**Product brief: petrol hexacopter drone for fighting vegetation fires**

**Who needs it and why**
- Rural and forest fire crews meet grass, scrub and tree fires where no vehicle can go.
- They need an unmanned aircraft that drops extinguishing canisters straight down onto a fire, returns, and is refuelled and reloaded in the field.

**Payload**
- Ten sealed canisters, each 90 mm in diameter, 600 mm long and up to 4.5 kg. The canister is already in service and can't change.
- Each can be dropped singly, and is free to fall within 0.5 s of the command.
- A loss of power must not drop a canister.
- Crews load by hand, from above.

**Flight**
- At least 45 minutes in the air with all canisters aboard, on petrol.
- Total lift at least 1.3 times take-off weight at sea level.
- The operator must see the target by day and through smoke.

**Size and mass**
- At most 3.3 m across and 1.25 m high, turning parts included.
- For transport, at most 2.55 m wide, to suit the trailer bed. The change is made by hand, without tools.
- At most 130 kg without fuel and canisters.

**Duty and environment**
- Landings at 2 g, fully loaded, on rough ground.
- Rain, smoke, engine heat and constant vibration.
- Petrol spilt while filling must not reach the electrics.

**Safety**
- Ground crew can stop all engines by a radio channel separate from flight control.
- One broken wire may stop one engine at most.

**Volume**
- 30 aircraft a year.

**Open**
- Layout, materials, processes and suppliers.

**Design reasoning**

## What the aircraft has to lift

The mass budget is 104 kg empty. Canisters (45 kg) and petrol (21 kg, 28 L) bring it to 170 kg. A first sum of all pieces points to 116 and 182 kg, so I size loads at 182 kg.

- Hover: 182 × 9.81 / 6 = 298 N of lift per rotor.
- Landing at 2 g: 182 × 9.81 × 2 / 4 = 893 N per leg.

## Turning petrol into lift

| Option | Result |
|---|---|
| One engine, generator, six electric motors | At 0.25 kg/kW each, generator and motors for 62 kW add about 31 kg: 147 kg empty, over the limit |
| One engine, shafts to six variable-pitch rotors | Six drives must pass through whatever makes the aircraft narrower |
| **Six engines, propellers straight on the crankshafts** | No gearing; steered by engine speed |

An 880 × 330 propeller should give about 469 N at 5,500 rpm (thrust coefficient 0.076, an estimate) for 18 N m. Hover takes about 4,400 rpm and 11.6 N m.

Each engine is a two-stroke opposed twin, 54 × 40 mm, 183 cc. Its pistons move against each other, so their main shaking forces cancel; a single of this size would pass them to the arm. The 22 mm offset between cylinders leaves a rocking couple, which four rubber mounts take. They snub at 3 mm.

Engine speed alone yaws weakly, so each rotor leans 10° about its arm, alternately. In hover that gives 52 N × 1.015 m = 53 N m of yaw per rotor, against 11.6 N m from propeller drag, for 1.5% of the lift.

The lean sets the arm length. With hubs at 1,015 mm radius, the pairs that lean together keep about 61 mm between discs. At 900 mm they would overlap.

## Ten tall canisters and a tank

A block of canisters under the frame can't be loaded from above. With the same room under the gates, it would also raise the arms by 138 mm, and the blades from 1,116 to 1,254 mm. So the canisters stand outside the body: one in front, one behind, four on each flank. The tank sits in the middle, where burning fuel off hardly shifts the balance.

Each canister stands in a perforated sleeve of 97 mm bore, with two coned guide rings of 91.6 mm. It rests on a steel finger that a servo swings aside by 70°. A trapdoor on a level hinge would load its servo all the time. The finger's axis is upright, so weight has no lever to open it.

## Making it narrow enough for the trailer

Removable arms would mean parting six harnesses and fuel lines each time. On arms that fold sideways, thrust wouldn't press the joint shut, so a latch would have to hold it in flight. These fold down by 90° at 762 mm radius. With the blades square to the arms, the aircraft is about 2.3 m wide.

The hinge lies 38 mm under the arm's axis, so thrust presses the collars shut. At full thrust the pin carries 462 N × 253 mm / 62 mm = 1.9 kN. The toggle latch only holds the arm up on the ground: about 24 N m / 73 mm = 330 N, and 660 N in a 2 g landing, against its 1,600 N rating. A wire clip keeps it shut.

## Frame and legs

Aluminium tube loses its temper at the welds, and bonded carbon joints would sit beside exhausts. I take welded 304 stainless.

- **Arms, 48 × 1.5:** at the post, at most 469 N × 645 mm = 303 N m on 2,470 mm³, or 122 MPa against 205 MPa yield. Fatigue at the welds is still to be worked out.
- **Landing hoops, 30 × 2:** under the crossbar, with the skid tying the legs fore and aft, 893 N × 78 mm = 70 N m on 1,155 mm³, or 61 MPa. Above it, hoop and crossbar share the load as a frame, which a drop test must prove.
- **Skids, 30 × 2.5:** the ball feet touch first, 179 mm beyond the tees: 893 N × 179 mm = 160 N m on 1,372 mm³, or 117 MPa. Rough ground can put the whole landing on two feet; that doubles it to 233 MPa, past yield. The same overhang also bends the hoops' legs fore and aft, which the 61 MPa leaves out and which is still to be worked out.

Six bolted clamps join frame and landing gear.

## What each moving axis needs and gets

| Axis | Needs | Has |
|---|---|---|
| Rotor | 11.6 N m hover, 18 at full speed | 16 N m rated, 20 peak |
| Gate | about 1.4 N m friction, 2.1 at full thrust (estimates) | 3 N m rated, 5 peak |
| Throttle | flap friction, to be measured | 1.2 N m rated, 2 peak |
| Camera pan, roll, tilt | balanced camera | bought gimbal, 0.15 N m rated |

Both cylinders fire together. At an assumed 40 bar each piston pushes 9.2 kN, and the couple puts 9.2 × 22 / 76 = 2.7 kN on each 6004 main bearing. The upper one also takes the thrust. A 6003 steadies the nose.

## How thirty a year are made

At this volume moulds pay for the tank and canopy, and patterns for the castings. Most of the rest is cut from sheet, tube and bar.

| Pieces | Material | Process and what it asks |
|---|---|---|
| Frame, landing gear, silencers | stainless 304 | sawn, notched or bent tube; laser-cut plate; TIG welded in jigs |
| Joint collars, guide rings | stainless 304 | turned |
| Crankcases | A356 | sand cast with 1.2° draft, then machined |
| Pistons | AlSi12CuNiMg, entered as A356 | sand-cast slug, turned |
| Cylinders | 6061-T6 | turned and milled; bore plated and honed |
| Cranks, rods | 16MnCr5 | turned or milled, case-hardened, ground |
| Propeller hubs, starter gears | 7075-T6 | turned on a 1 in 10 taper; gears hobbed |
| Clamps, gate housings | 6061-T6 | milled |
| Gates | wear steel 450 HB | laser cut |
| Deck, controller tray, fuel tray | 5052-H32 | laser cut |
| Tank, 41 L | HDPE | rotomoulded, two-part mould |
| Canopy | ABS | vacuum formed, 3° draft |
| Spill tray | PA12 | printed from powder |

Bought: propellers, carburettors, reeds, ignition, starters, servos, bearings, latches, radios, flight controller, and a gimbal with zoom and thermal cameras.

## Keeping petrol and current apart

Valve, pump and manifold hang in the open air under the tank. A drained tray round the filler neck catches slow spills before they reach the deck; a fast one still outruns its drain.

Each arm carries two cables and a fuel hose inside its tube, unbroken through the joint. Three loose turns in the root tube give the slack for folding.

Two 10 Ah packs feed the electrics: 20 Ah × 0.8 / 7.5 A = 128 minutes. Stopping all engines needs both poles of the kill line closed, so a broken wire can't do it. The stop switch closes them, or a stop receiver at 433 MHz with its own whip aerial under the rear hoop. A stop output on the command radio would bypass the flight controller, but would still share the channel that flies the aircraft. The hand transmitter goes with the ground crew.

## Order of assembly and service

1. Weld landing gear, centre frame and arms in jigs.
2. Fit gates, lights and camera; strap in the tank.
3. Lower the centre frame on and close the clamps.
4. Hang and latch each arm, set its ready-built engine on the mounts, thread cables and hose.
5. Fit deck, electronics, canopy and propellers; load canisters.

The canopy lifts off after six screws and the satellite aerial's plug. An engine comes off its mounts with four screws, once its lines are disconnected.

## Check against the brief

| Target | Verdict |
|---|---|
| Ten canisters, dropped singly, loaded from above | Met: ten sleeves, each with its own gate and servo; 91.6 mm rings pass the 90 mm canister, and no rotor lies over them |
| Free to fall within 0.5 s | To be tested; the gate turns in 0.19 s at servo speed |
| Held without power | Met for the canister's weight: its 44 N acts along the gate's axis and can't turn it; creep of the gate under vibration to be tested |
| 45 minutes | To be tested; 32 kW at an assumed 0.55 kg/kWh gives about 70 |
| Lift 1.3 times weight | To be tested; 1.55 at full speed, 1.38 at rated torque |
| Sight by day and through smoke | Zoom and thermal cameras fitted; smoke to be tested |
| 3.3 m across, 1.25 m high | Met: 2.91 and 1.12 m |
| 2.55 m for transport, no tools | Met: about 2.3 m |
| 130 kg empty | Met on estimate: 104 budgeted, 116 by the sum of pieces |
| 2 g landing | Missed on two feet: 233 MPa in the skid against 205. It needs a stronger tube or less overhang, then a drop test |
| Rain, smoke, heat, vibration | To be tested, weld fatigue above all |
| Spilt petrol kept from electrics | Missed for a fast spill: the tray lies under the whole opening, but even with its hose running full the 5 mm drain passes only about 3 m/s × 20 mm² = 3.6 L/min, and a 20 L can emptied in two minutes gives 10. Only 17 mm lies between tank and front hoop, so several drains side by side must pass the full filling flow, their number to be worked out; the cables in front of the tank must then move aside |
| Separate radio stop | Met in the wiring plan: the stop receiver has its own channel at 433 MHz, aerial and hand transmitter, and flight control runs at 840 MHz; range to be tested |
| One broken wire, one engine at most | Met in the wiring plan: each engine has its own fuse and harness, and either pack feeds all six; to be proved by parting each wire |

**Weak spots**
- With one engine lost and its opposite throttled back, four rotors lift only 1.03 times the loaded weight, and 0.92 times at rated torque. The canisters must go at once, so the flight controller must release all ten by itself when an engine fails in the air. That function isn't in the model yet, and has to be there before the first loaded flight. It raises the margin to 1.03 × 182 / 137 = 1.37, or 1.22 at rated torque. Because they could hit someone, loaded flights keep to ground closed to people, at most 50 m above it and at most 10 m/s. With an assumed 1 s to notice and release, and 3.2 s to fall, a canister lands up to 10 × 4.2 = 42 m further on. The ground is closed for 60 m around the track, and on a slope down to its foot, because canisters can roll.
- The model that follows doesn't have the further drains or the stronger skids that the table asks for, and they hold up its release.
- The stop switch lies within the ring of rotors. It is for loading and refuelling; turning rotors are stopped by radio. That radio stop holds until it is reset at the hand transmitter, so that no starter can turn while someone walks in to the switch.
- 20 N m from 183 cc is a high output that the test bench must confirm.

design.py (build123d, millimetres) builds the pieces and their assembly, and ends with product, the parts list, where each made piece names the folder of its shop programs. Its other words: bodies: what moves as one, the first standing still; joins: how the copies of a body hold; joints: a tree, each at 0 in the pose drawn; stops: copies that meet at the end of a range; loops: pins that close a linkage; couples: gears, screws, belts and cables; followers: pushed along until they touch; cables: drawn only; order: each copy with the way it comes from, and how far; show: about six seconds of the product at work; bends: pressed aside as the other moves; yearly: how many are made in a year; spec: the ratings, loads, sizes and flows of such a product; drives: what moves each axis; tools: tool points with their payload; balances: it walks, flies, swims or balances. Part 1 of 5:

FILE: design.py
"""Petrol direct-drive firefighting hexacopter with ten drop stations. The nose points to -y."""
import functools
import math

from build123d import *


def sin(degrees):
    return math.sin(math.radians(degrees))


def cos(degrees):
    return math.cos(math.radians(degrees))


def tan(degrees):
    return math.tan(math.radians(degrees))


# ---------------------------------------------------------------- shop sizes
G26, G20, G18, G14, G13, G12, G11, G10, PLATE = 0.46, 0.91, 1.21, 1.9, 2.28, 2.66, 3.04, 3.42, 4.76  # sheet gauges
PITCH = {3: 0.5, 4: 0.7, 5: 0.8, 6: 1, 8: 1.25}
CLEAR = {3: 3.4, 4: 4.5, 5: 5.5, 6: 6.6, 8: 9}
SLIP = 0.2  # play of a piece that is pushed home and then welded
LEAD_IN = 0.5

# ---------------------------------------------------------------- layout
ARMS = 6
ARM_Z = 765
ROTOR_R = 1015
LEAN = 10  # about the arm, alternating
CRANK_ANGLES = (1, 0, 0, -6, 0, 0)

# ---------------------------------------------------------------- centre frame
ARM_D, ARM_WALL = 48, 1.5
ROOT_FROM = 70
POST_R = 370
POST_D, RING_D, BRACE_D, RAIL_D, TUBE_WALL = 25, 25, 22, 20, 1.2
POST_TURNS = {"Flank post": 0, "Leading post": 30, "Trailing post": -30}  # its clamp, turned from the arm's direction
BRACE_FOOT_Z, BRACE_RISE = 580, 27
RAIL_R = 710
HUB_PLATE_D, HUB_WELL_D, HUB_WINDOW_D, HUB_WINDOW_R = 270, 96, 46, 84
DECK_SCREW_R, DECK_BOSS_H, DECK_HOLE_D = 120, 10, 6
JOINT_R = 762
SOCKET_L, SOCKET_TAIL, SOCKET_BORE = 30, 12, 41.5
SPIGOT_COLLAR, SPIGOT_TAIL, SPIGOT_BORE, SPIGOT_RELIEF_FROM = 24, 12, 39, 4
SPIGOT_L, SPIGOT_CONE, SPIGOT_PLAY = 3, 1, 0.1  # a short cone centres the arm in its socket
PLUG_D = ARM_D - 2 * ARM_WALL - SLIP
LUG_DROP, LUG_R, LUG_FOOT, LUG_PLAY, LUG_HEEL, FOLD = 38, 12, 2, 0.1, 5, 90
HINGE_D, HINGE_L, HINGE_THREAD, HINGE_THREAD_L, LUG_HOLE_D = 10, 30, 8, 13, 10.1  # shoulder screw ISO 7379
# the latch: along the arm from the joint's face, and above the arm's axis
LATCH_BASE, LATCH_FLOOR, LATCH_W, LATCH_T, LATCH_PLAY = (-122, -3), 26, 15, 1.5, 0.2
LATCH_PIVOT, LATCH_PIVOT_D, LATCH_R, LATCH_SWING = (-45, 40), 5, 7, 130
LATCH_EYE, LATCH_EYE_AT, LATCH_EYE_T = (32, 16), (-133, 47), 2.5
BAIL_PIVOT, BAIL_BAR, BAIL_WIRE, BAIL_HALF, BAIL_BEND, BAIL_SWING = (-63, 39), (7, 35), 4, 12, 4, 160
KEEPER = [(1, 22), (1, 37), (4, 40), (8, 40), (8, 37), (7, 37), (7, 32.5), (11, 32.5), (22, 26), (22, 22)]
STAPLE_AT, STAPLE_R = (-109, 50), 4
SAFETY_WIRE, SAFETY_LEG, SAFETY_WRAP, SAFETY_GRIP = 2.5, 16, 200, 0.3
ARM_TIP_R = 1095
FERRULE_D, FERRULE_L, FERRULE_PLUG, FERRULE_BORE = 54, 4, 8, 35
ARM_PORT_D, HOSE_PORT_R = 22, 290
SLACK_R, SLACK_PITCH, SLACK_TURNS, SLACK_FROM = 15, 100, 3, 400  # the lines lie coiled in the root tube

# ---------------------------------------------------------------- landing gear
HOOP_D, HOOP_BEND = 30, 70
HOOP_WALL, SKID_WALL = 2, 2.5  # for a landing at 2 g
HOOP_Z, HOOP_HALF = 510, 440
HOOP_Y = POST_R * cos(30)
SPLAY, RAKE = 13, 15  # legs outward; hoops fore and aft
BALL_D, BALL_NECK, BALL_PLUG, BALL_BORE, BALL_Y = 44, 32, 15, 20, 660
SKID_Z = BALL_D / 2
LEG_DROP = (HOOP_Z - SKID_Z) / cos(RAKE)
SKID_X = HOOP_HALF + LEG_DROP * tan(SPLAY)
FOOT_Y = HOOP_Y + LEG_DROP * sin(RAKE)
TEE_D, TEE_L = 36, 60
CROSSBAR_D, CROSSBAR_Z = 25, 350
CROSSBAR_X = HOOP_HALF + (HOOP_Z - CROSSBAR_Z) / cos(RAKE) * tan(SPLAY)
CROSSBAR_Y = HOOP_Y + (HOOP_Z - CROSSBAR_Z) * tan(RAKE)
LOW_RAIL_D, INNER_RAIL_X = 22, 73
BEARER_D, BEARER_X, BEARER_THREAD = 16, 137, 20
SADDLE_D, SADDLE_T = 24, 3
BEARER_L = 2 * (HOOP_Y - HOOP_D / 2 - SADDLE_T)
CLAMP_W, CLAMP_T, CLAMP_GAP, CLAMP_UP, CLAMP_DOWN, CLAMP_CHAMFER = 37, 20, 1, 50, 29, 10
CLAMP_SCREWS = (-22, 27, 42)  # above the hoop's axis
POST_FOOT_Z = HOOP_Z + HOOP_D / 2
LAMP_X, LAMP, LAMP_PLATE, LAMP_SCREWS = 373, (136, 64, 12), (150, 64), ((-55, -23), (55, 23))
LAMP_LENS = (100, 7)
POD_Y, POD_PLATE, POD_SCREW, POD_WELL_D = 150, (166, 76), 22, 20
POD_PILLAR, PILLAR_STUD = 65, 6  # the camera looks out under the sleeves
TAB_L, TAB_W, TAB_REACH, TAB_THREAD, TAB_HOLE_D, TAB_STUD = 96, 32, 70, 12, 12.3, 13
AERIAL_X, WHIP_X = -368, 305
STOP_X, MAIN_SWITCH_X, CHARGE_X = 115, -70, -106  # behind the tank

# ---------------------------------------------------------------- drop stations
CANISTER_D, CANISTER_L, CANISTER_TAIL, CANISTER_KG = 90, 600, 60, 4.5
SLEEVE_BORE, SLEEVE_FOOT_Z, SLEEVE_TOP_Z = 97, 245, 562
SLEEVE_R = SLEEVE_BORE / 2 + G18
VENT_D, VENT_COLUMNS, VENT_ROWS, VENT_PITCH, VENT_FIRST_Z = 28, 8, 6, 48, 298
SLEEVE_SEAM = 180 - 180 / VENT_COLUMNS  # between two columns of vents
FLANK_X, FLANK_Y, NOSE_Y = 442, (-225, -104, 104, 225), 432
FOOT_RING_D, FOOT_RING_Z, FOOT_RING_GAP_X = 112, 260, 44
GATE_TOP_Z = 279  # the canister stands here
GATE_PIVOT, GATE_REACH, GATE_W, GATE_HUB_D, GATE_SWING = (68, -10), 34, 20, 28, 70
GATE_PLAY, GUIDE_PLAY, GUIDE_SLIP = 0.5, 1.6, 0.4  # on the canister, and in the rolled sleeve
GUIDE_H, GUIDE_LAND, GUIDE_LIP = 8, 2, 0.8
GUIDE_Z = (GATE_TOP_Z + 3, SLEEVE_TOP_Z - GUIDE_H)
GATE_SLOT = (-28, 50)  # degrees round the sleeve
HOUSING_X, HOUSING_HALF, HOUSING_FOOT_Z, HOUSING_CHAMFER = (51, 87), 37, 243, 5
HOUSING_TOP_Z = GATE_TOP_Z + GATE_PLAY
WING_HALF, WING_T, WING_BLEND, WING_FOOT_Z = 52, 12, 4.1, 259  # a wing on each side takes a screw
HOUSING_SCREWS = [(side * 46, 267) for side in (-1, 1)]  # y and z
LID_FROM_X, LID_TAB_W, LID_TAB_FOOT_Z, LID_BEND, LID_PORT, LID_PORT_D = 40, 12, 260, 3.2, (76, 18), 12
GATE_TAIL, GATE_TAIL_W, GATE_TAIL_TURN = 26, 8, 35  # it stands out of the housing, and shows whether the gate is shut
STOP_PIN_AT, STOP_PIN_D, STOP_PIN_L, STOP_PIN_FOOT_Z = (82.5, 8), 3, 40, 238.5
POCKET_R, SERVO_POCKET_R, SERVO_THREAD, WEEP_D = 2.5, 4.1, 7, 3
GATE_CABLE_D = 4  # two cores of AWG 18 and a twisted pair, in ETFE
RIB_EAR, RIB_WEB = 20, 9
STAY_FROM, STAY_HALF, STAY_LAP = 25, 48, 6

# ---------------------------------------------------------------- servo, 24 V, for throttles and gates
SERVO_L, SERVO_W, SERVO_UP, SERVO_DOWN, SERVO_OFFSET = 40, 20, 8.5, 16, 10
SERVO_EARS, SERVO_EAR_T, SERVO_SCREW = 55, 2.5, 24
SERVO_SHAFT_D, SERVO_FLATS, SERVO_SEAT = 8, 6, 11.5
GATE_SERVO_Z = GATE_TOP_Z - PLATE - SERVO_SEAT

# ---------------------------------------------------------------- cradle: x along the arm, the filter at -y
CRADLE_X, CRADLE_TOP, CRADLE_TOP_HALF, CRADLE_DEPTH, CRADLE_FLARE = 78, 31, 78, 51, 62
CRADLE_FOOT_HALF = CRADLE_TOP_HALF - (CRADLE_TOP + CRADLE_DEPTH) / tan(CRADLE_FLARE)
CRADLE_EYE, CRADLE_EYE_D = (49, 14), 20
CRADLE_SLOT, CRADLE_SLOT_SIZE = (39, -22), (26, 8)
TRAY_L, TRAY_SIDE, TRAY_BEND = 2 * CRADLE_X - G14, 36, 2
TRAY_WINDOW, TRAY_WINDOW_X, TRAY_WINDOW_UP = (34, 13), 48, 21
FLOOR_WINDOW = (34, 46)
SHELF_W = 30
MOUNT_D, MOUNT_H, MOUNT_AT = 25, 30, (57, 62)  # the starter gear runs 11 over the shelves and 7 from the mounts, whose jackets stop the engine after 3
MOUNT_Z = CRADLE_TOP + G10
BED_Z = MOUNT_Z + MOUNT_H
BED_TOP = BED_Z + PLATE
BED_LOBE_R, BED_SHAFT_D = 14, 24
IGNITION, IGNITION_Y, IGNITION_SCREWS = (48, 80, 45), 26, ((-14, 0), (14, 20))
IGNITION_STEP, IGNITION_COVER, IGNITION_COVER_T = (6, 15), (66, 38), 4
SOCKET_PITCH, SOCKET_DEPTH = 12, 3

# ---------------------------------------------------------------- engine, about the middle of the crank
BORE, THROW, ROD_L = 54, 20, 75  # 183 cc
BANK = 11  # each cylinder above or below the middle
CASE_X, CASE_FRONT, CASE_H = 44.5, 52, 49
DRAFT, CAST_STOCK = 1.2, 2
DRUM_D, DRUM_H, DRUM_SHOULDER = 87, 46, 14
CASE_NECK_D, BOLT_BOSS_R, INLET_PAD, INLET_PAD_R = 82, 7, (46, 56), 6
LEG_D, LEG_H, LEG_AT = 13, 13, (23, 37)
CRANK_Z = BED_TOP + LEG_H + CASE_H
NOSE_D, NOSE_TOP, NOSE_RIB_T, NOSE_RIB_R, NOSE_RIB_Z, NOSE_BLEND = 46, 102, 8, 38, (26, 57, 92), 10
CHAMBER_D, CHAMBER_H = 75, 31
WINDOW_D, WINDOW_X, INLET_D, INLET_DEPTH = 62, 27, 28, 22
PULSE_D, PULSE_X, PULSE_Z, PULSE_DEPTH = 3, -14, 14, 20  # past the reeds, the crankcase's pressure works the carburettor's pump
CASE_THREAD, M5_THREAD = 15, 9
DOWELS, DOWEL_D, DOWEL_L, DOWEL_SLOT = ((34.5, 34.5), (-34.5, -34.5)), 4, 12, (5, 4.02)  # the second stands in a slot of the upper half
SHAFT_D, BEARING_D, BEARING_W = 17, 35, 10  # the nose bearing, 6003
MAIN_BORE, MAIN_D, MAIN_W = 20, 42, 12  # the two main bearings, 6004
JOURNAL_D, SEAT_PRESS, END_FLOAT = MAIN_BORE + 0.005, 0.03, 0.2  # k5 and P6, for C4 bearings: the seats still grip in a hot case
SEAL_D, SEAL_W, SEAL_STOP_D, SEAL_BOSS_D, SEAL_BOSS_H = 30, 7, 28, 50, 4
MAIN_BEARING_Z, NOSE_BEARING_Z, NOSE_BORE = 32, 83, 36
WEB_D, WEB_FROM, WEB_TO, THRUST_D = 68, 18, 30, 25
TRUING_D, TRUING_HOLES = 6, ((0, 25), (0, -25))  # a bar through both webs clocks them under the press
MID_WEB_T, MID_WEB_W, CRANK_PIN_D, PIN_END_D, ROOT_FILLET, CRANK_PIN_PRESS = 8, 28, 18, 16, 0.762, 0.07
UNDERCUT_R, UNDERCUT_DEPTH, UNDERCUT_FLAT, UNDERCUT_L = 0.6, 0.4, 1, 2.5
TAPER, TAPER_PRESS = 10, 0.03  # 1 in 10, drawn tight by its nut: the propeller hub's at 50 N m, the starter gear's at 25 N m
SHAFT_THREAD, SHAFT_PITCH, SHAFT_THREAD_L, RELIEF_D, RELIEF_L = 10, 1, 12, 8.6, 2
NUT_FLANGE_D, NUT_FLANGE_T = 21.8, 1.5
KEY_W, KEY_L, KEY_FLOOR, KEY_BACK, KEYWAY_TO = 4, 10, 5.4, 9, 9.6  # DIN 6885 A; KEY_BACK from the nut
HUB_Z, HUB_D, HUB_H, HUB_PILOT_D, HUB_PILOT_H = 104, 44, 28, 24, 4
PROP_HUB_D, PROP_T, PROP_PCD, PROP_BOLTS, PROP_THREAD = 60, 22, 33, 6, 15
PROP_WASHER_D, PROP_WASHER_T, PROP_WASHER_BORE = 56, 5, 10
# radius, chord, pitch angle, thickness, height of the chord's middle
BLADE_ROOT = [(14, 46, 0, 21, 11), (41, 50, 11, 18, 10), (68, 69, 22, 12.5, 7.5), (95, 82, 24, 9, 6.5)]
BLADE_TAPER = [BLADE_ROOT[-1], (205, 66, 14.5, 6.5, 12), (315, 50, 9.5, 4.5, 14.5), (425, 34, 7, 3, 15)]
BLADE_TIP = [BLADE_TAPER[-1], (433, 30, 7, 2.6, 15), (438, 22, 7, 2, 15), (440, 12, 7, 1.5, 15)]
ROD_W, BIG_END_D, BIG_END_BORE, SMALL_END_D, SMALL_END_BORE = 11.7, 32, 24, 23, 17
NEEDLE_PLAY, THRUST_WASHER_T = 0.03, 1
OIL_SLOT, OIL_SLOT_FROM, OIL_HOLE_D = 2.5, 11, 3
ROD_SHANK, ROD_WEB, ROD_BLEND, CAGE_W, SMALL_CAGE_W = 11, 6, 7, ROD_W, 13
PISTON_PLAY, CROWN, SKIRT, PISTON_ROOF, PISTON_HOLLOW_D = 0.1, 25, 17, 18, 44
PISTON_RELIEF = [(0, PISTON_PLAY), (13, 0.2), (15, 0.3), (CROWN - LEAD_IN, 0.4)]  # height, cold play on the diameter; a crown at 300 C in a barrel at 180 C takes 0.12 of it
BOSS_GAP, BOSS_W, BOSS_BLEND = 14, 20, 4.2
PIN_D, PIN_BORE, PIN_L, CLIP_D, CLIP_T, CLIP_GROOVE = 12, 12.02, 43, 12.5, 1, 1.1
RING_AT, RING_GROOVE, RING_ROOT_D = (20, 16), 1.3, 49.6
RING_PEG_D, RING_PEG_L, RING_PEG_R = 2, 10, 24.6  # it keeps the rings' ends away from the ports
GASKET_T = 0.5
CYL_BASE = CASE_X + GASKET_T
LINING, MOUTH_CONE = 0.08, (1, 3)  # the bore's nickel with silicon carbide, and the cone that closes the rings
CYL_SPIGOT_D, CYL_SPIGOT_H, FLANGE_BLEND, FLANGE_T, CYL_BOLT = 66, 4, 9, 8, 29
BARREL_D, FIN_FROM, FIN_T, FIN_GAP, FINS, FIN = 64, 76, 2.5, 5, 7, 96
FIN_CORNER, FIN_CROWN, FIN_TAPER = 24, 3, (0, 0, 0, 0, 0, 2.5, 5)  # the sides bulge; toward the head each fin stands back by so much
HEAD_FROM = FIN_FROM + FINS * (FIN_T + FIN_GAP)
HEAD_BACK, HEAD_EDGE, HEAD_TOP, HEAD_SLOT, HEAD_SLOT_PITCH, HEAD_SLOT_DEPTH = 8.5, 6, 150, 3.4, 7, 10.2
KEY_HOLE_D = 9.5
BORE_TOP, BOWL_D = THROW + ROD_L + CROWN + 1, 36
PLUG_THREAD, PLUG_SEAT, PLUG_WELL_D = 10, 137.5, 22  # M10 x 1 spark plug
CAP_BOOT = (34, 30)  # above the plug's seat, and its length
PLUG_LEAD_DROP = 57  # under the cylinder's axis: the fins stay clear of the lead while the engine moves on its mounts
TRANSFER_X, TRANSFER_R, TRANSFER_TOP = 35, 6, 88  # two passages of 230 mm2, open for 120 degrees
TRANSFER_WALLS = ((14, 35), (-16, 10))  # y at the outer wall, and the angle by which each aims the charge away from the exhaust
WAIST_LOBE, WAIST_LOBE_R = (18.5, -4), 21.5  # the swelling over each passage
EXHAUST_AT, EXHAUST_PORT, EXHAUST_BOLT, EXHAUST_THREAD = 87, (25, 14), 23, 10
EXHAUST_Y, EXHAUST_PAD, EXHAUST_PAD_FROM, EXHAUST_FINS = 46, 58, 70, 4
CAN_D, CAN_WALL, CAN_Y, CAN_FROM, CAN_TO = 63, 0.8, 85, -53, 87
OUTLET_D, OUTLET_Z, OUTLET_FROM, OUTLET_TO = 25, 60, 15, 78
BAFFLE_Z, BAFFLE_HOLE_D, BAFFLE_HOLE_R = 43, 14, 19
STUB_D, STUB_L, CROSS_TUBE_D, CROSS_TUBE_L, SILENCER_FLANGE = 25, 14, 12, 67, (62, 34)
REED_L, CARB_L, CARB_SCREWS = 28, 40, ((14, 20), (-14, -20))
FUEL_INLET = (-16, 9, 38)  # aside, along the carburettor and below its axis
REED_Y = CASE_FRONT + GASKET_T
CARB_Y = REED_Y + REED_L
BELL_Y = CARB_Y + CARB_L
BELL_BASE_D, BELL_BASE_T, BELL_D, BELL_FLARE, BELL_L, BELL_WALL, VENTURI_D = 64, 4, 76, 32, 52, 2, 26
FILTER_D, FILTER_FROM, FILTER_TO, FILTER_NECK = 100, 178, 263, 18
THROTTLE_Y, THROTTLE_SERVO_X, LEVER_L, THROTTLE_SWING = -100, 45, 24, 75
LEVER_Z = BED_TOP + SERVO_SEAT
MODULE, GEAR_TEETH, PINION_TEETH, BACKLASH, GEAR_T, GEAR_Z = 1.5, 84, 24, 0.15, 8, -85
GEAR_HUB_D, GEAR_HUB_H, GEAR_WINDOW_D, GEAR_WINDOW_R = 30, 16, 24, 32
MAGNET_R, MAGNET, ADVANCE = 54, (6, 3), 28  # the magnet passes the sensor so many degrees before top dead centre
STARTER_Y = MODULE * (GEAR_TEETH + PINION_TEETH) / 2
STARTER_D, STARTER_H, STARTER_PILOT_D, STARTER_SCREW = 50, 123, 40, 31
STARTER_TERMINAL = (32, 67)  # out and up
HALL_THREAD, HALL_HEAD = 8, 10

# ---------------------------------------------------------------- tank
STRAP_Y, STRAP_W, STRAP_T = 238, 20, 1.5
TANK_FLOOR_Z = HOOP_Z + BEARER_D / 2 + STRAP_T
TANK_WING_Z, TANK_SHOULDER_Z, TANK_TOP_Z, TANK_WALL, TANK_CORNER, TANK_EDGE, TANK_BLEND = 632, 651, 733, 4, 10, 7, 4
SUMP, KEEL_HALF, KEEL_DROP = (328, 576), (104, 124), 8  # between the bearers the floor hangs lower
BEAD_Y, BEAD_R, BEAD_DEPTH = 80, 20, 5  # they stiffen roof and floor
TANK_R, TANK_PLAN = 262, [(105, 272), (178, 256), (178, 192)]  # the upper part: a drum, drawn out fore and aft to seats for the straps
NECK_D, NECK_BORE, NECK_EDGE, NECK_TILT, NECK_FOOT_Y, NECK_L = 60, 40, 7, 25, -191, 138
SPOUT_L, SPOUT_THREAD = 30, 22
CAP_D, CAP_H, CAP_ROOF, CAP_BEVEL = 115, 34, 6, 5
PICKUP_D, CLUNK_D, CLUNK_L = 12, 16, 30
GAUGE_X, GAUGE_Y, GAUGE_Z, GAUGE_D, GAUGE_ELBOW = 90, -299, (531, 716), 8, (13, 24)
SENDER_Y, SENDER_L, SENDER_HEAD = 170, 212, (22, 14)
BUSH_BORE, BUSH_FLANGE, BUSH_SQUEEZE = 6, 3, 0.8
FEED_HOSE_D = 8  # 8 x 5 petrol hose, common to all six engines as far as the manifold
SPILL_Y, SPILL_W, SPILL_H, SPILL_WALL, SPILL_Z = (-327, -166), 136, 18, 2, ARM_Z + RING_D / 2  # the tray under the filler's opening
NECK_SEAL_D, NECK_SEAL_L, NECK_SEAL_AT = 66, 10, 66
DRAIN_Y, DRAIN_D, DRAIN_L = -296, 8, 12

# ---------------------------------------------------------------- fuel tray: in the open air under the tank, away from packs and board
FUEL_TRAY, FUEL_TRAY_SCREW, FUEL_TRAY_WINDOW, FUEL_TRAY_WINDOW_AT = (2 * BEARER_X + 16, 190), 85, (90, 100), (75, 25)
FUEL_TRAY_Z, BEARER_TAP = HOOP_Z - BEARER_D / 2 - G13, 7
FUEL_UNITS = {"Fuel manifold": ((0, 35), (30, 90, 18), 18), "Fuel pump": ((0, -62), (70, 36, 30), 50), "Fuel valve": ((-85, -62), (44, 26, 26), 30)}  # as UNITS

# ---------------------------------------------------------------- canopy
CANOPY_WALL, CANOPY_RIM_Z, CANOPY_APOTHEM, CANOPY_DRAFT, CANOPY_CORNER = 3, 725, 348, 3, 42
EAVE = [(780, 0, 9), (786, 1.3, 21), (791, 4, 35), (806, 16, 48), (809.7, 21, 65), (811, 27, 84)]  # the bevel round the roof: height, step inward, lean of the skin
# height; the creases from front to rear: beside the panel, toward the front arm, either side of the flank's ridge, toward the rear arm, at the tail; the depth of each scoop between them
SPINE = [(806, [(66, -316), (176, -305), (352, -14), (352, 14), (176, 305), (76, 322)], (20, 6, 0, 4, 0)),
         (830, [(70, -258), (158, -258), (298, -16), (298, 16), (156, 266), (80, 288)], (20, 16, 0, 5, 0)),
         (854, [(76, -215), (138, -196), (204, -24), (204, 24), (130, 222), (84, 248)], (11, 12, 0, 2, 0)),
         (875, [(82, -192), (126, -166), (150, -36), (150, 20), (118, 150), (80, 172)], (4, 5, 0, 1, 0)),
         (898, [(86, -170), (104, -146), (103, -50), (102, 0), (99, 28), (70, 38)], (1, 0.3, 0, 0.3, 0))]
PANEL = [(-321, 806, 38), (-207, 896, 25), (-170, 904, 6), (30, 904, -10), (130, 868, -20)]  # the raised front panel: y, height, lean of the skin
PANEL_TOP_Z = max(z for _, z, _ in PANEL)
PANEL_HALF, PANEL_FLARE, PANEL_DRAFT, PANEL_EDGE = 74, 15, 4, 5  # half width at its foot, the angles by which it widens and narrows, its edges' radius
CREASE_R, RIDGE_R, CANOPY_FIN_Z, CANOPY_FIN_R = 10, 8, 875, 5
SPINE_INSETS = (0.45, 0.48, 0.55, 0.62, 0.55)  # of the former, in walls: the steeper the skin, the more
# a swept fin on each flank: height; its front, outer, rear and inner corner
CANOPY_FIN = [(816, [(184, -150), (280, -10), (218, 120), (154, -10)]), (860, [(213, -52), (241.5, -10), (224, 29), (214.5, -10)]),
              (876, [(223, -17), (227.7, -10), (224.8, -3.5), (223.3, -10)])]
PLINTH, PLINTH_Y, PLINTH_Z, PLINTH_DRAFT, PLINTH_EDGE = (112, 82), 185, (850, 880), 15, 7
NOTCH_R, TRIM_T, TRIM_LIP = 28, 2, 7
BLISTER_H, BLISTER_R, BLISTER_EDGE, BLISTER_ROOT = 5, 39, 6, (34, 46)  # round each notch; its root: depth and radius
FILLER_HOLE_D, FILLER_HOLE_Y = 124, -257
CANOPY_HOLE_D, BOSS_D = 5.5, 10
GNSS, GNSS_SCREW, GNSS_PORT_D = (100, 70, 22), 35, 10

# ---------------------------------------------------------------- deck
HUB_TOP_Z = ARM_Z + ARM_D / 2 + G12
DECK_Z = HUB_TOP_Z + DECK_BOSS_H
DECK_TOP = DECK_Z + G13
DECK_R, DECK_NOTCH = 285, (140, -170)
DECK_WINDOWS = (((-165, -20), (76, 130)), ((0, -80), (140, 36)))  # middle and size
TRAY_Y, CONTROLLER, CONTROL_TRAY, DAMPER_AT, DAMPER_H, DAMPER_STUD = -122, (76, 52, 22), (110, 76), (46, 28), 15, 8
BATTERY, BATTERY_AT, BATTERY_SLOT = (72, 132, 44), (45, 150), (4, 22)
PACK_STOP, PACK_STOP_H, PACK_PLAY, PACK_STOP_SCREWS = 8, 6.35, 0.5, ((0, -55), (0, 55))
BOARD, BOARD_T, BOARD_X, BOARD_Y, BOARD_SCREW = (130, 160), 1.6, 135, -12, (60, 75)
STANDOFF_D, STANDOFF_L = 4.2, 10
STANDOFF_H = STANDOFF_L - G13
BOARD_PLUGS = {**{f"arm {k + 1}": (-49, y) for k, y in enumerate((4, 18, 32, -38, -24, -10))}, "pack 1": (-44, 70), "pack 2": (-22, 70), "starter feed": (0, 70), "charger": (22, 70), "stop receiver": (44, 70), "controller": (2.5, -4),
               "rear gates": (15, 36), "stop switch": (15, 20), "starters": (15, 7), "command radio": (18, -7), "pump": (-48, -55), "valve": (-38, -55), "gauge": (-27, -55),
               "left light": (-15, -55), "right light": (-5, -55), "pod": (-44, -70), "video radio": (-24, -70), "front gates": (15, -62)}
# units on the deck: middle, size, and how far apart their two screws are along x
UNITS = {"Starter relay box": ((-155, 100), (56, 80, 24), 40), "Video radio": ((-135, -130), (76, 50, 20), 56), "Command radio": ((135, -130), (76, 50, 20), 56),
         "Stop receiver": ((150, 140), (44, 44, 20), 28)}
ALL_UNITS = {**UNITS, **FUEL_UNITS}

UP = (Align.CENTER, Align.CENTER, Align.MIN)
DOWN = (Align.CENTER, Align.CENTER, Align.MAX)
SIDES, FLIP = (1, -1), Rot(180, 0, 0)
X, Y, Z = Vector(1, 0, 0), Vector(0, 1, 0), Vector(0, 0, 1)


# ================================================================ features that many pieces share
def four(x, y):
    return [(x, y), (-x, y), (-x, -y), (x, -y)]


def polar(r, count, first=0):
    return [(r * cos(first + 360 * k / count), r * sin(first + 360 * k / count)) for k in range(count)]


def peg(d, start, way, length, mode=Mode.ADD):
    with Locations(Plane(origin=start, z_dir=way)):
        Cylinder(d / 2, length, align=UP, mode=mode)


def hole(d, start, way, depth):
    peg(d, start, way, depth, Mode.SUBTRACT)


def tapped(m, start, way, depth):
    """A blind thread, drilled three pitches deeper."""
    hole(m, start, way, depth)
    hole(m - PITCH[m], start, way, depth + 3 * PITCH[m])


def half_section(points):
    with BuildSketch(Plane.XZ, mode=Mode.PRIVATE) as section:
        Polygon(*points, align=None)
    return section.sketch


def turned(outside, inside=None):
    """A piece of revolution about z. Both contours are (radius, z) and rise."""
    inside = inside or [(0, outside[0][1]), (0, outside[-1][1])]
    with BuildPart() as piece:
        revolve(half_section([*outside, *inside[::-1]]), Axis.Z)
    return piece.part


def plain_bore(d, low, high):
    return [(d / 2 + LEAD_IN, low), (d / 2, low + LEAD_IN), (d / 2, high - LEAD_IN), (d / 2 + LEAD_IN, high)]


def ring(d, bore, length):
    with BuildPart() as piece:
        with BuildSketch():
            Circle(d / 2)
            Circle(bore / 2, mode=Mode.SUBTRACT)
        extrude(amount=length)
    return piece.part


def notch_reach(d, wall, mate, angle):
    """How near a notched tube's tip comes to the axis of its mate: it is sawn so that a full wall is left at the tip."""
    r = d / 2 - wall
    return min((math.sqrt(mate ** 2 / 4 - (r * sin(a)) ** 2) + r * cos(a) * cos(angle)) / sin(angle) for a in range(181))


def tube_ends(d, wall, span, start, end):
    return (round(notch_reach(d, wall, *start), 1) if start else 0, round(span - notch_reach(d, wall, *end), 1) if end else span)


def notches(span, start, end):
    """Diameter, node and axis of each mate. A mate's angle is measured from the tube, toward +x at both ends."""
    return [(mate[0], Vector(0, 0, z), Vector(sin(mate[1]), 0, way * cos(mate[1]))) for mate, z, way in ((start, 0, 1), (end, span, -1)) if mate]


def notched_tube(d, wall, span, start, end, cross_holes=()):
    """A tube along z between two nodes, fish-mouthed to the tubes that it meets there."""
    low, high = tube_ends(d, wall, span, start, end)
    with BuildPart() as tube:
        with BuildSketch(Plane.XY.offset(low)):
            Circle(d / 2)
            Circle(d / 2 - wall, mode=Mode.SUBTRACT)
        extrude(amount=high - low)
        for mate, node, way in notches(span, start, end):
            hole(mate, node - way * 120, way, 240)
        for size, z, way in cross_holes:
            hole(size, Vector(0, 0, z) - way * d, way, 2 * d)
    return tube.part


def gear_outline(teeth):
    pitch_r = MODULE * teeth / 2
    base_r, radii = pitch_r * cos(20), (pitch_r - MODULE, pitch_r, pitch_r + MODULE)

    def involute(r):
        pressure = math.acos(min(base_r / r, 1))
        return math.degrees(math.tan(pressure) - pressure)

    def flank(r):
        return math.degrees((math.pi * MODULE / 2 - BACKLASH) / 2 / pitch_r) + involute(pitch_r) - involute(r)

    def at(r, angle):
        return (r * cos(angle), r * sin(angle))

    step, root_r = 360 / teeth, pitch_r - 1.25 * MODULE
    edges = []
    for k in range(teeth):
        rise, fall = ([at(r, k * step + side * flank(r)) for r in radii] for side in (-1, 1))
        edges += [Edge.make_three_point_arc(*rise), Edge.make_line(rise[2], fall[2]), Edge.make_three_point_arc(*fall[::-1]),
                  Edge.make_three_point_arc(fall[0], at(root_r, (k + 0.5) * step), at(radii[0], (k + 1) * step - flank(radii[0])))]
    return Face(Wire(edges))


def taper_bore(length):
    """The seat that takes a crank's end, from its wide mouth on."""
    r = (SHAFT_D - TAPER_PRESS) / 2
    return [(r + LEAD_IN, 0), *[(r - z / TAPER / 2, z) for z in (LEAD_IN, length)]]


def keyway(length):
    Box(KEYWAY_TO, KEY_W, length, align=(Align.MIN, Align.CENTER, Align.MIN), mode=Mode.SUBTRACT)


def lead_in(d, start, way):
    with Locations(Plane(origin=start, z_dir=way)):
        Cone(d / 2 + LEAD_IN, d / 2 - LEAD_IN, 2 * LEAD_IN, align=UP, mode=Mode.SUBTRACT)


def servo_socket():
    with BuildSketch(mode=Mode.PRIVATE) as socket:
        Circle(SERVO_SHAFT_D / 2 + 0.1)
        Rectangle(2 * SERVO_SHAFT_D, SERVO_FLATS + 0.2, mode=Mode.INTERSECT)
    return socket.sketch


# ================================================================ centre frame: stainless 304, TIG welded in a jig
BRACE_SPAN = (ARM_Z - BRACE_FOOT_Z) / sin(BRACE_RISE)
TUBES = {  # diameter, wall, span between nodes, mate at the start, mate at the end
    "root": (ARM_D, ARM_WALL, JOINT_R - SOCKET_L - ROOT_FROM, None, None),
    "arm": (ARM_D, ARM_WALL, ARM_TIP_R - JOINT_R - SPIGOT_COLLAR, None, None),
    "ring": (RING_D, TUBE_WALL, POST_R, (ARM_D, 60), (ARM_D, 60)),
    "rail": (RAIL_D, TUBE_WALL, RAIL_R, (ARM_D, 60), (ARM_D, 60)),
    "post": (POST_D, TUBE_WALL, ARM_Z - POST_FOOT_Z, None, (ARM_D, 90)),
    "brace": (BRACE_D, TUBE_WALL, BRACE_SPAN, (POST_D, 90 - BRACE_RISE), (ARM_D, BRACE_RISE)),
    "crossbar": (CROSSBAR_D, TUBE_WALL, 2 * CROSSBAR_X, (HOOP_D, 90 - SPLAY), (HOOP_D, 90 - SPLAY)),
    "top rail": (HOOP_D, TUBE_WALL, 2 * HOOP_Y, (HOOP_D, 90), (HOOP_D, 90)),
    "low rail": (LOW_RAIL_D, TUBE_WALL, 2 * CROSSBAR_Y, (CROSSBAR_D, 90), (CROSSBAR_D, 90)),
    "skid": (HOOP_D, SKID_WALL, 2 * (BALL_Y - BALL_NECK), None, None),
    "tee": (TEE_D, (TEE_D - HOOP_D - SLIP) / 2, TEE_L, None, None),
    "can": (CAN_D, CAN_WALL, CAN_TO - CAN_FROM - 2 * G20, None, None),
    "outlet": (OUTLET_D, CAN_WALL, OUTLET_TO - OUTLET_FROM, None, None),
    "stub": (STUB_D, CAN_WALL, STUB_L, None, None),
    "cross tube": (CROSS_TUBE_D, CAN_WALL, CROSS_TUBE_L, None, None)}
ARM_PORTS = [(ARM_PORT_D, ROTOR_R - JOINT_R - SPIGOT_COLLAR, Y)]


def post_holes(turn):
    return [(CLEAR[5], HOOP_Z + z - POST_FOOT_Z, Vector(cos(turn), sin(turn), 0)) for z in CLAMP_SCREWS[1:]]


def make_root_tube():
    with BuildPart() as tube:
        add(notched_tube(*TUBES["root"]))
        hole(ARM_PORT_D, (0, 0, HOSE_PORT_R - ROOT_FROM), Y, ARM_D)  # the fuel hose enters at the side
    return tube.part


def make_ring_tube():
    return notched_tube(*TUBES["ring"])


def make_outer_rail():
    return notched_tube(*TUBES["rail"])


def make_flank_post():
    return notched_tube(*TUBES["post"], post_holes(POST_TURNS["Flank post"]))


def make_leading_post():
    return notched_tube(*TUBES["post"], post_holes(POST_TURNS["Leading post"]))


def make_trailing_post():
    return notched_tube(*TUBES["post"], post_holes(POST_TURNS["Trailing post"]))


def make_brace():
    return notched_tube(*TUBES["brace"])


DECK_SCREWS = polar(DECK_SCREW_R, ARMS, 30)


def make_hub_plate():
    with BuildPart() as plate:
        with BuildSketch():
            Circle(HUB_PLATE_D / 2)
            Circle(HUB_WELL_D / 2, mode=Mode.SUBTRACT)
            with PolarLocations(HUB_WINDOW_R, ARMS, 30):
                Circle(HUB_WINDOW_D / 2, mode=Mode.SUBTRACT)
        extrude(amount=G12)
    return plate.part


def make_deck_boss():
    return ring(BOSS_D, 5, DECK_BOSS_H)  # tapped M5


SOCKET_END, COLLAR_R = -SOCKET_L - SOCKET_TAIL, ARM_D / 2
SOCKET_OUTSIDE = [(PLUG_D / 2 - 0.3, SOCKET_END), (PLUG_D / 2, SOCKET_END + 1), (PLUG_D / 2, -SOCKET_L), (COLLAR_R, -SOCKET_L), (COLLAR_R, -0.3), (COLLAR_R - 0.3, 0)]
SOCKET_INSIDE = [(SOCKET_BORE / 2, SOCKET_END), (SOCKET_BORE / 2, -SPIGOT_L), (SOCKET_BORE / 2 + SPIGOT_CONE, 0)]


def make_arm_socket():
    """Thrust shuts the arm against its face; the latch carries the arm only while the aircraft stands."""
    return turned(SOCKET_OUTSIDE, SOCKET_INSIDE)


SPIGOT_R, SPIGOT_END = (SOCKET_BORE - SPIGOT_PLAY) / 2, SPIGOT_COLLAR + SPIGOT_TAIL
SPIGOT_OUTSIDE = [(SPIGOT_R, -SPIGOT_L), (SPIGOT_R + SPIGOT_CONE, 0), (COLLAR_R - 0.3, 0), (COLLAR_R, 0.3), (COLLAR_R, SPIGOT_COLLAR), (PLUG_D / 2, SPIGOT_COLLAR), (PLUG_D / 2, SPIGOT_END - 1), (PLUG_D / 2 - 0.3, SPIGOT_END)]
SPIGOT_INSIDE = [(SPIGOT_BORE / 2, -SPIGOT_L), (SPIGOT_BORE / 2, SPIGOT_RELIEF_FROM), (SOCKET_BORE / 2, 2 * SPIGOT_RELIEF_FROM), (SOCKET_BORE / 2, SPIGOT_END)]


def make_arm_spigot():
    return turned(SPIGOT_OUTSIDE, SPIGOT_INSIDE)


ROOT_LUG_Y = HINGE_L / 2 - PLATE  # each lug's inner face
ARM_LUG_Y = ROOT_LUG_Y - LUG_PLAY - PLATE


def hinge_lug(y, collar, heel=0):
    """About the hinge; its foot stands on a collar, y aside of the arm's axis."""
    top, reach = LUG_DROP - math.sqrt(COLLAR_R ** 2 - y ** 2), collar - LUG_FOOT
    with BuildPart() as lug:
        with BuildSketch():
            Circle(LUG_R)
            Polygon((0, 0), (LUG_R * cos(45), -LUG_R * sin(45)), (reach, top - 4), (reach, top), (LUG_FOOT, top), align=None)
            if heel:
                Polygon((0, 0), (-top, heel - LUG_R), (-top, -LUG_R), (0, -LUG_R), align=None)
            Circle(LUG_HOLE_D / 2, mode=Mode.SUBTRACT)
        extrude(amount=PLATE)
    return lug.part


def make_root_lug():
    return hinge_lug(ROOT_LUG_Y, SOCKET_L)


def make_arm_lug():
    """Its heel meets the socket when the arm hangs straight down."""
    return hinge_lug(ARM_LUG_Y, SPIGOT_COLLAR, LUG_HEEL)


def make_arm_tube():
    return notched_tube(*TUBES["arm"], ARM_PORTS)


FERRULE_OUTSIDE = [(PLUG_D / 2 - LEAD_IN, -FERRULE_PLUG), (PLUG_D / 2, -FERRULE_PLUG + 1), (PLUG_D / 2, 0), (FERRULE_D / 2, 0), (FERRULE_D / 2, FERRULE_L - 1), (FERRULE_D / 2 - 1, FERRULE_L)]
FERRULE_INSIDE = plain_bore(FERRULE_BORE, -FERRULE_PLUG, FERRULE_L)


def make_arm_ferrule():
    return turned(FERRULE_OUTSIDE, FERRULE_INSIDE)


def make_cradle_end():
    with BuildPart() as end:
        with BuildSketch() as outline:
            Polygon((-CRADLE_FOOT_HALF, -CRADLE_DEPTH), (CRADLE_FOOT_HALF, -CRADLE_DEPTH), (CRADLE_TOP_HALF, CRADLE_TOP), (-CRADLE_TOP_HALF, CRADLE_TOP), align=None)
            fillet(outline.vertices(), 2)
            Circle((ARM_D + SLIP) / 2, mode=Mode.SUBTRACT)
            for side in (-1, 1):
                with Locations((side * CRADLE_EYE[0], CRADLE_EYE[1])):
                    Circle(CRADLE_EYE_D / 2, mode=Mode.SUBTRACT)
                with Locations((side * CRADLE_SLOT[0], CRADLE_SLOT[1])):
                    SlotOverall(*CRADLE_SLOT_SIZE, rotation=side * CRADLE_FLARE, mode=Mode.SUBTRACT)
        extrude(amount=G14)
    return end.part


def make_cradle_tray():
    """Its underside lies on z = 0."""
    tip = (CRADLE_FOOT_HALF + TRAY_SIDE * cos(CRADLE_FLARE), TRAY_SIDE * sin(CRADLE_FLARE))
    inner_tip = (tip[0] - G14 * sin(CRADLE_FLARE), tip[1] + G14 * cos(CRADLE_FLARE))
    half = [(CRADLE_FOOT_HALF, 0), tip, inner_tip, (CRADLE_FOOT_HALF - G14 * tan(CRADLE_FLARE / 2), G14)]
    with BuildPart() as tray:
        with BuildSketch(Plane.YZ) as section:
            Polygon(*half, *[(-y, z) for y, z in half[::-1]], align=None)
            fillet(section.vertices().group_by(Axis.Y)[1], TRAY_BEND)
            fillet(section.vertices().group_by(Axis.Y)[0], TRAY_BEND + G14)
        extrude(amount=TRAY_L / 2, both=True)
        for side in (-1, 1):
            middle = (0, side * (CRADLE_FOOT_HALF + TRAY_WINDOW_UP * cos(CRADLE_FLARE)), TRAY_WINDOW_UP * sin(CRADLE_FLARE))
            with BuildSketch(Plane(middle, X, (0, side * sin(CRADLE_FLARE), -cos(CRADLE_FLARE)))):
                with GridLocations(TRAY_WINDOW_X, 0, 3, 1):
                    RectangleRounded(*TRAY_WINDOW, 2)
            extrude(amount=2 * G14, both=True, mode=Mode.SUBTRACT)
        with BuildSketch():
            with GridLocations(2 * TRAY_WINDOW_X, 0, 2, 1):
                RectangleRounded(*FLOOR_WINDOW, 5)
        extrude(amount=G14, mode=Mode.SUBTRACT)
        for x, y in IGNITION_SCREWS:
            hole(CLEAR[4], (x, y, 0), Z, G14)
    return tray.part


def make_cradle_shelf():
    with BuildPart() as shelf:
        with BuildSketch():
            RectangleRounded(2 * CRADLE_X + G14, SHELF_W, 2)
            with GridLocations(2 * MOUNT_AT[0], 0, 2, 1):
                Circle(CLEAR[6] / 2, mode=Mode.SUBTRACT)
            SlotOverall(MOUNT_AT[0], SHELF_W / 3, mode=Mode.SUBTRACT)
        extrude(amount=G10)
    return shelf.part


BOSS_L = (CANOPY_APOTHEM - (ARM_Z - CANOPY_RIM_Z) * tan(CANOPY_DRAFT) - HOOP_Y) * cos(CANOPY_DRAFT) - CANOPY_WALL - RING_D / 2


def make_weld_boss():
    return ring(BOSS_D, 4, BOSS_L)  # tapped M4, for the canopy and the ignition units


# ================================================================ landing gear: stainless 304, TIG welded in a jig
LEG_WAY = Vector(sin(SPLAY), 0, -cos(SPLAY))
SKID_WAY = Vector(0, cos(RAKE), -sin(RAKE))  # the skid's axis as the hoop sees it
LEG_L = LEG_DROP / cos(SPLAY) - round(notch_reach(HOOP_D, HOOP_WALL, TEE_D, 90 - RAKE), 1)


def make_hoop():
    """It lies in the XZ plane, its top on the x axis."""
    corner = Vector(HOOP_HALF, 0, 0)
    foot = corner + LEG_WAY * LEG_L
    with BuildPart() as hoop:
        with BuildLine():
            path = FilletPolyline((-foot.X, 0, foot.Z), -corner, corner, foot, radius=HOOP_BEND)
        with BuildSketch(Plane(foot, z_dir=LEG_WAY)):
            Circle(HOOP_D / 2)
            Circle(HOOP_D / 2 - HOOP_WALL, mode=Mode.SUBTRACT)
        sweep(path=path)
        for side in (-1, 1):
            hole(TEE_D, Vector(side * SKID_X, 0, -LEG_DROP) - SKID_WAY * TEE_L, SKID_WAY, 2 * TEE_L)
            hole(CLEAR[8], Vector(side * BEARER_X, 0, 0) - SKID_WAY * HOOP_D, SKID_WAY, 2 * HOOP_D)
    return hoop.part


def make_crossbar():
    return notched_tube(*TUBES["crossbar"])


def make_top_rail():
    return notched_tube(*TUBES["top rail"])


def make_low_rail():
    return notched_tube(*TUBES["low rail"])


def make_skid():
    return notched_tube(*TUBES["skid"])


def make_skid_tee():
    return notched_tube(*TUBES["tee"])


BALL_PLUG_D = HOOP_D - 2 * SKID_WALL - SLIP
BALL_END = BALL_NECK + BALL_PLUG
BALL_SHANK = [(HOOP_D / 2, math.sqrt(BALL_D ** 2 - HOOP_D ** 2) / 2), (HOOP_D / 2, BALL_NECK), (BALL_PLUG_D / 2, BALL_NECK), (BALL_PLUG_D / 2, BALL_END - 1), (BALL_PLUG_D / 2 - LEAD_IN, BALL_END)]


def make_ball_foot():
    with BuildPart() as foot:
        with BuildSketch(Plane.XZ):
            with BuildLine():
                ThreePointArc((0, -BALL_D / 2), (BALL_D / 2, 0), BALL_SHANK[0])
                Polyline(*BALL_SHANK, (0, BALL_END), (0, -BALL_D / 2))
            make_face()
        revolve(axis=Axis.Z)
        hole(BALL_BORE, (0, 0, BALL_END), -Z, BALL_END + BALL_BORE / 2)
    return foot.part


BEARER_TAPS = [(BEARER_D / 2, 0, BEARER_L / 2 + side * FUEL_TRAY_SCREW) for side in (-1, 1)]  # for the fuel tray


def make_tank_bearer():
    with BuildPart() as bearer:
        Cylinder(BEARER_D / 2, BEARER_L, align=UP)
        tapped(8, (0, 0, 0), Z, BEARER_THREAD)
        tapped(8, (0, 0, BEARER_L), -Z, BEARER_THREAD)
        for at in BEARER_TAPS:
            tapped(4, at, -X, BEARER_TAP)
    return bearer.part


CLAMP_OUTLINE = [(CLAMP_W / 2, CLAMP_UP), (-CLAMP_W / 2, CLAMP_UP), (-CLAMP_W / 2, CLAMP_CHAMFER - CLAMP_DOWN), (CLAMP_CHAMFER - CLAMP_W / 2, -CLAMP_DOWN),
                 (CLAMP_W / 2 - CLAMP_CHAMFER, -CLAMP_DOWN), (CLAMP_W / 2, CLAMP_CHAMFER - CLAMP_DOWN)]


def clamp_half():
    """The hoop runs along x and the post up y; the halves stand apart, so that the screws squeeze both."""
    with BuildPart() as half:
        with BuildSketch(Plane.XY.offset(CLAMP_GAP / 2)):
            Polygon(*CLAMP_OUTLINE, align=None)
        extrude(amount=CLAMP_T - CLAMP_GAP / 2)
        hole(HOOP_D, (-CLAMP_W, 0, 0), X, 2 * CLAMP_W)
        hole(POST_D, (0, 0, 0), Y, CLAMP_UP)
    return half.part


def make_clamp_cap():
    with BuildPart() as cap:
        add(clamp_half())
        for y in CLAMP_SCREWS:
            hole(CLEAR[5], (0, y, 0), Z, CLAMP_T)
    return cap.part

def make_clamp_back():
    with BuildPart() as back:
        add(clamp_half())
        for y in CLAMP_SCREWS:
            hole(5, (0, y, 0), Z, CLAMP_T)
    return back.part


def make_lamp_plate():
    with BuildPart() as plate:
        with BuildSketch():
            RectangleRounded(*LAMP_PLATE, 5)
            with Locations(*LAMP_SCREWS):
                Circle(CLEAR[4] / 2, mode=Mode.SUBTRACT)
        extrude(amount=G14)
    return plate.part


def make_pod_plate():
    with BuildPart() as plate:
        with BuildSketch():
            RectangleRounded(*POD_PLATE, 5)
            Circle(POD_WELL_D / 2, mode=Mode.SUBTRACT)
            with Locations(*four(POD_SCREW, POD_SCREW)):
                Circle(CLEAR[4] / 2, mode=Mode.SUBTRACT)
        extrude(amount=G14)
    return plate.part


def make_aerial_tab():
    """It carries an aerial, a switch or the charging socket."""
    with BuildPart() as tab:
        with BuildSketch():
            with Locations((0, TAB_REACH + TAB_W / 2 - TAB_L / 2)):
                RectangleRounded(TAB_W, TAB_L, 5)
            with Locations((0, TAB_REACH)):
                Circle(TAB_HOLE_D / 2, mode=Mode.SUBTRACT)
        extrude(amount=PLATE)
    return tab.part


# ================================================================ drop station: the sleeve's axis is z, its gate housing at +x
VENTS = [(360 * column / VENT_COLUMNS, VENT_FIRST_Z + VENT_PITCH * (row + column % 2 / 2)) for column in range(VENT_COLUMNS) for row in range(VENT_ROWS - column % 2)]
GATE_FLOOR_Z = GATE_TOP_Z - PLATE - 0.05
SLOT_Z = (GATE_FLOOR_Z - LEAD_IN, HOUSING_TOP_Z)
STAY_Z = HOOP_Z + HOOP_D / 2


def make_sleeve():
    with BuildPart() as sleeve:
        with BuildSketch(Plane.XY.offset(SLEEVE_FOOT_Z).rotated((0, 0, SLEEVE_SEAM))):
            Circle(SLEEVE_R)
            Circle(SLEEVE_BORE / 2, mode=Mode.SUBTRACT)
        extrude(amount=SLEEVE_TOP_Z - SLEEVE_FOOT_Z)
        with Locations(*[Plane((0, 0, z), Z, (cos(angle), sin(angle), 0)).offset(SLEEVE_R) for angle, z in VENTS]):
            Cylinder(VENT_D / 2, 12, mode=Mode.SUBTRACT)
        with BuildSketch(Plane.XY.offset(SLOT_Z[0])):  # the gate reaches in here
            Polygon((0, 0), *[(2 * SLEEVE_R * cos(a), 2 * SLEEVE_R * sin(a)) for a in GATE_SLOT], align=None)
        extrude(amount=SLOT_Z[1] - SLOT_Z[0], mode=Mode.SUBTRACT)
    return sleeve.part


def make_foot_ring():
    with BuildPart() as foot:
        with BuildSketch():
            Circle(FOOT_RING_D / 2)
            Circle(SLEEVE_R + SLIP / 2, mode=Mode.SUBTRACT)
            with Locations((FOOT_RING_GAP_X, 0)):
                Rectangle(FOOT_RING_D, FOOT_RING_D, align=(Align.MIN, Align.CENTER), mode=Mode.SUBTRACT)
        extrude(amount=G11)
    return foot.part


GUIDE_R, GUIDE_BORE_R = (SLEEVE_BORE - GUIDE_SLIP) / 2, (CANISTER_D + GUIDE_PLAY) / 2
GUIDE_INSIDE = [(GUIDE_BORE_R, 0), (GUIDE_BORE_R, GUIDE_LAND), (GUIDE_R - GUIDE_LIP, GUIDE_H)]


def make_guide_ring():
    """Its cone leads the canister in from the sleeve's wall. The rolled sleeve is drawn shut round both rings, on one mandrel, before its seam is welded."""
    return turned([(GUIDE_R, 0), (GUIDE_R, GUIDE_H)], GUIDE_INSIDE)


def housing_plan(front):
    """Seen from above: two wings, and a body with bevelled corners."""
    wing, back = HOUSING_X[0] + WING_T, HOUSING_X[1]
    half = [(front, -WING_HALF), (wing, -WING_HALF), (wing, -HOUSING_HALF), (back - HOUSING_CHAMFER, -HOUSING_HALF), (back, HOUSING_CHAMFER - HOUSING_HALF)]
    with BuildSketch(mode=Mode.PRIVATE) as plan:
        Polygon(*half, *[(x, -y) for x, y in half[::-1]], align=None)
        fillet([v for v in plan.vertices() if abs(v.X - wing) + abs(abs(v.Y) - HOUSING_HALF) < 0.01], WING_BLEND)
    return plan.sketch


LID_BEND_X = HOUSING_X[0] + LID_BEND


def lid_top():
    with BuildSketch(mode=Mode.PRIVATE) as top:
        add(housing_plan(LID_BEND_X))
        with Locations((LID_FROM_X, 0)):
            Rectangle(LID_BEND_X - LID_FROM_X, 2 * (WING_HALF - LID_TAB_W - 4), align=(Align.MIN, Align.CENTER))
        Circle(SLEEVE_R + SLIP / 2, mode=Mode.SUBTRACT)
        with Locations(LID_PORT):
            Circle(LID_PORT_D / 2, mode=Mode.SUBTRACT)
    return top.sketch


def make_gate_lid():
    """Welded to the sleeve. Its two tabs carry the housing, and the loaded gate's tail bears up against it."""
    x, z = HOUSING_X[0], HOUSING_TOP_Z
    with BuildPart() as lid:
        extrude(Pos(0, 0, z) * lid_top(), amount=G11)
        with BuildSketch(Plane.XZ.offset(-WING_HALF), Plane.XZ.offset(WING_HALF - LID_TAB_W)):
            with BuildLine():
                for r in (LID_BEND, LID_BEND + G11):
                    CenterArc((LID_BEND_X, z - LID_BEND), r, 90, 90)
                Polyline((x, z - LID_BEND), (x, LID_TAB_FOOT_Z), (x - G11, LID_TAB_FOOT_Z), (x - G11, z - LID_BEND))
                Line((LID_BEND_X, z), (LID_BEND_X, z + G11))
            make_face()
        extrude(amount=LID_TAB_W)
        for at in HOUSING_SCREWS:
            hole(5, (x, *at), -X, G11)
    return lid.part


def sleeve_rib(low, high):
    """x runs from the sleeve's axis toward the two tubes that carry it; each is given as (distance, diameter)."""
    with BuildPart() as rib:
        with BuildSketch():
            edge, ears = SLEEVE_R, (low[0] - low[1] / 4, high[0] - high[1] / 4)
            Polygon((edge, CROSSBAR_Z - RIB_EAR), (ears[0], CROSSBAR_Z - RIB_EAR), (ears[0], CROSSBAR_Z + RIB_EAR), (edge + RIB_WEB, CROSSBAR_Z + 2 * RIB_EAR),
                    (edge + RIB_WEB, HOOP_Z - 4 * RIB_EAR), (ears[1], HOOP_Z - RIB_EAR), (ears[1], STAY_Z), (edge, STAY_Z), align=None)
            for (distance, d), z in ((low, CROSSBAR_Z), (high, HOOP_Z)):
                with Locations((distance, z)):
                    Circle(d / 2, mode=Mode.SUBTRACT)
        extrude(amount=G11)
    return rib.part


def make_flank_rib():
    return sleeve_rib((FLANK_X - POST_R, LOW_RAIL_D), (FLANK_X - POST_R, HOOP_D))


def make_nose_rib():
    return sleeve_rib((NOSE_Y - CROSSBAR_Y, CROSSBAR_D), (NOSE_Y - HOOP_Y, HOOP_D))


def sleeve_stay(reach, apart=0):
    """It lies on the rib and on the upper tube, `reach` from the sleeves' axes, and takes a push from the side."""
    with BuildPart() as stay:
        with BuildSketch():
            with Locations(((STAY_FROM + reach + STAY_LAP) / 2, 0)):
                RectangleRounded(reach + STAY_LAP - STAY_FROM, apart + 2 * STAY_HALF, 2)
            with GridLocations(0, apart, 1, 2 if apart else 1):
                Circle(SLEEVE_R + SLIP / 2, mode=Mode.SUBTRACT)
        extrude(amount=G18)
    return stay.part


def make_nose_stay():
    return sleeve_stay(NOSE_Y - HOOP_Y)


def make_flank_stay():
    return sleeve_stay(FLANK_X - POST_R, FLANK_Y[3] - FLANK_Y[2])


GATE_SERVO = (GATE_PIVOT[0], GATE_PIVOT[1] + SERVO_OFFSET)
GATE_SERVO_SCREWS = [(GATE_SERVO[0], GATE_SERVO[1] + side * SERVO_SCREW) for side in (-1, 1)]
SERVO_POCKETS = [((SERVO_W + 2, SERVO_EARS + 2), GATE_SERVO_Z), ((SERVO_W + 2, SERVO_L + 1), GATE_SERVO_Z - SERVO_DOWN - LEAD_IN)]  # size, floor
HOUSING_FLOOR_T = SERVO_POCKETS[-1][1] - HOUSING_FOOT_Z


def gate_room():
    """What the gate sweeps in the housing's top, open toward the sleeve and for its tail."""
    back, side, tail = HOUSING_X[1] - 4, HOUSING_HALF - 3, STOP_PIN_AT[1] + 5
    with BuildSketch(mode=Mode.PRIVATE) as room:
        Polygon((LID_FROM_X, 4 - side), (back + 12, 4 - side), (back + 12, tail), (back, tail), (back, side - 4), (back - 4, side), (LID_FROM_X, side), align=None)
        fillet(room.vertices(), POCKET_R)
    return room.sketch


def housing_front():
    """Seen from outside: the wings are bevelled down to the foot."""
    half = [(HOUSING_HALF, HOUSING_FOOT_Z), (WING_HALF, WING_FOOT_Z), (WING_HALF, HOUSING_TOP_Z - LID_BEND), (HOUSING_HALF + 1, HOUSING_TOP_Z - LID_BEND), (HOUSING_HALF + 1, HOUSING_TOP_Z)]
    return [*half, *[(-y, z) for y, z in half[::-1]]]
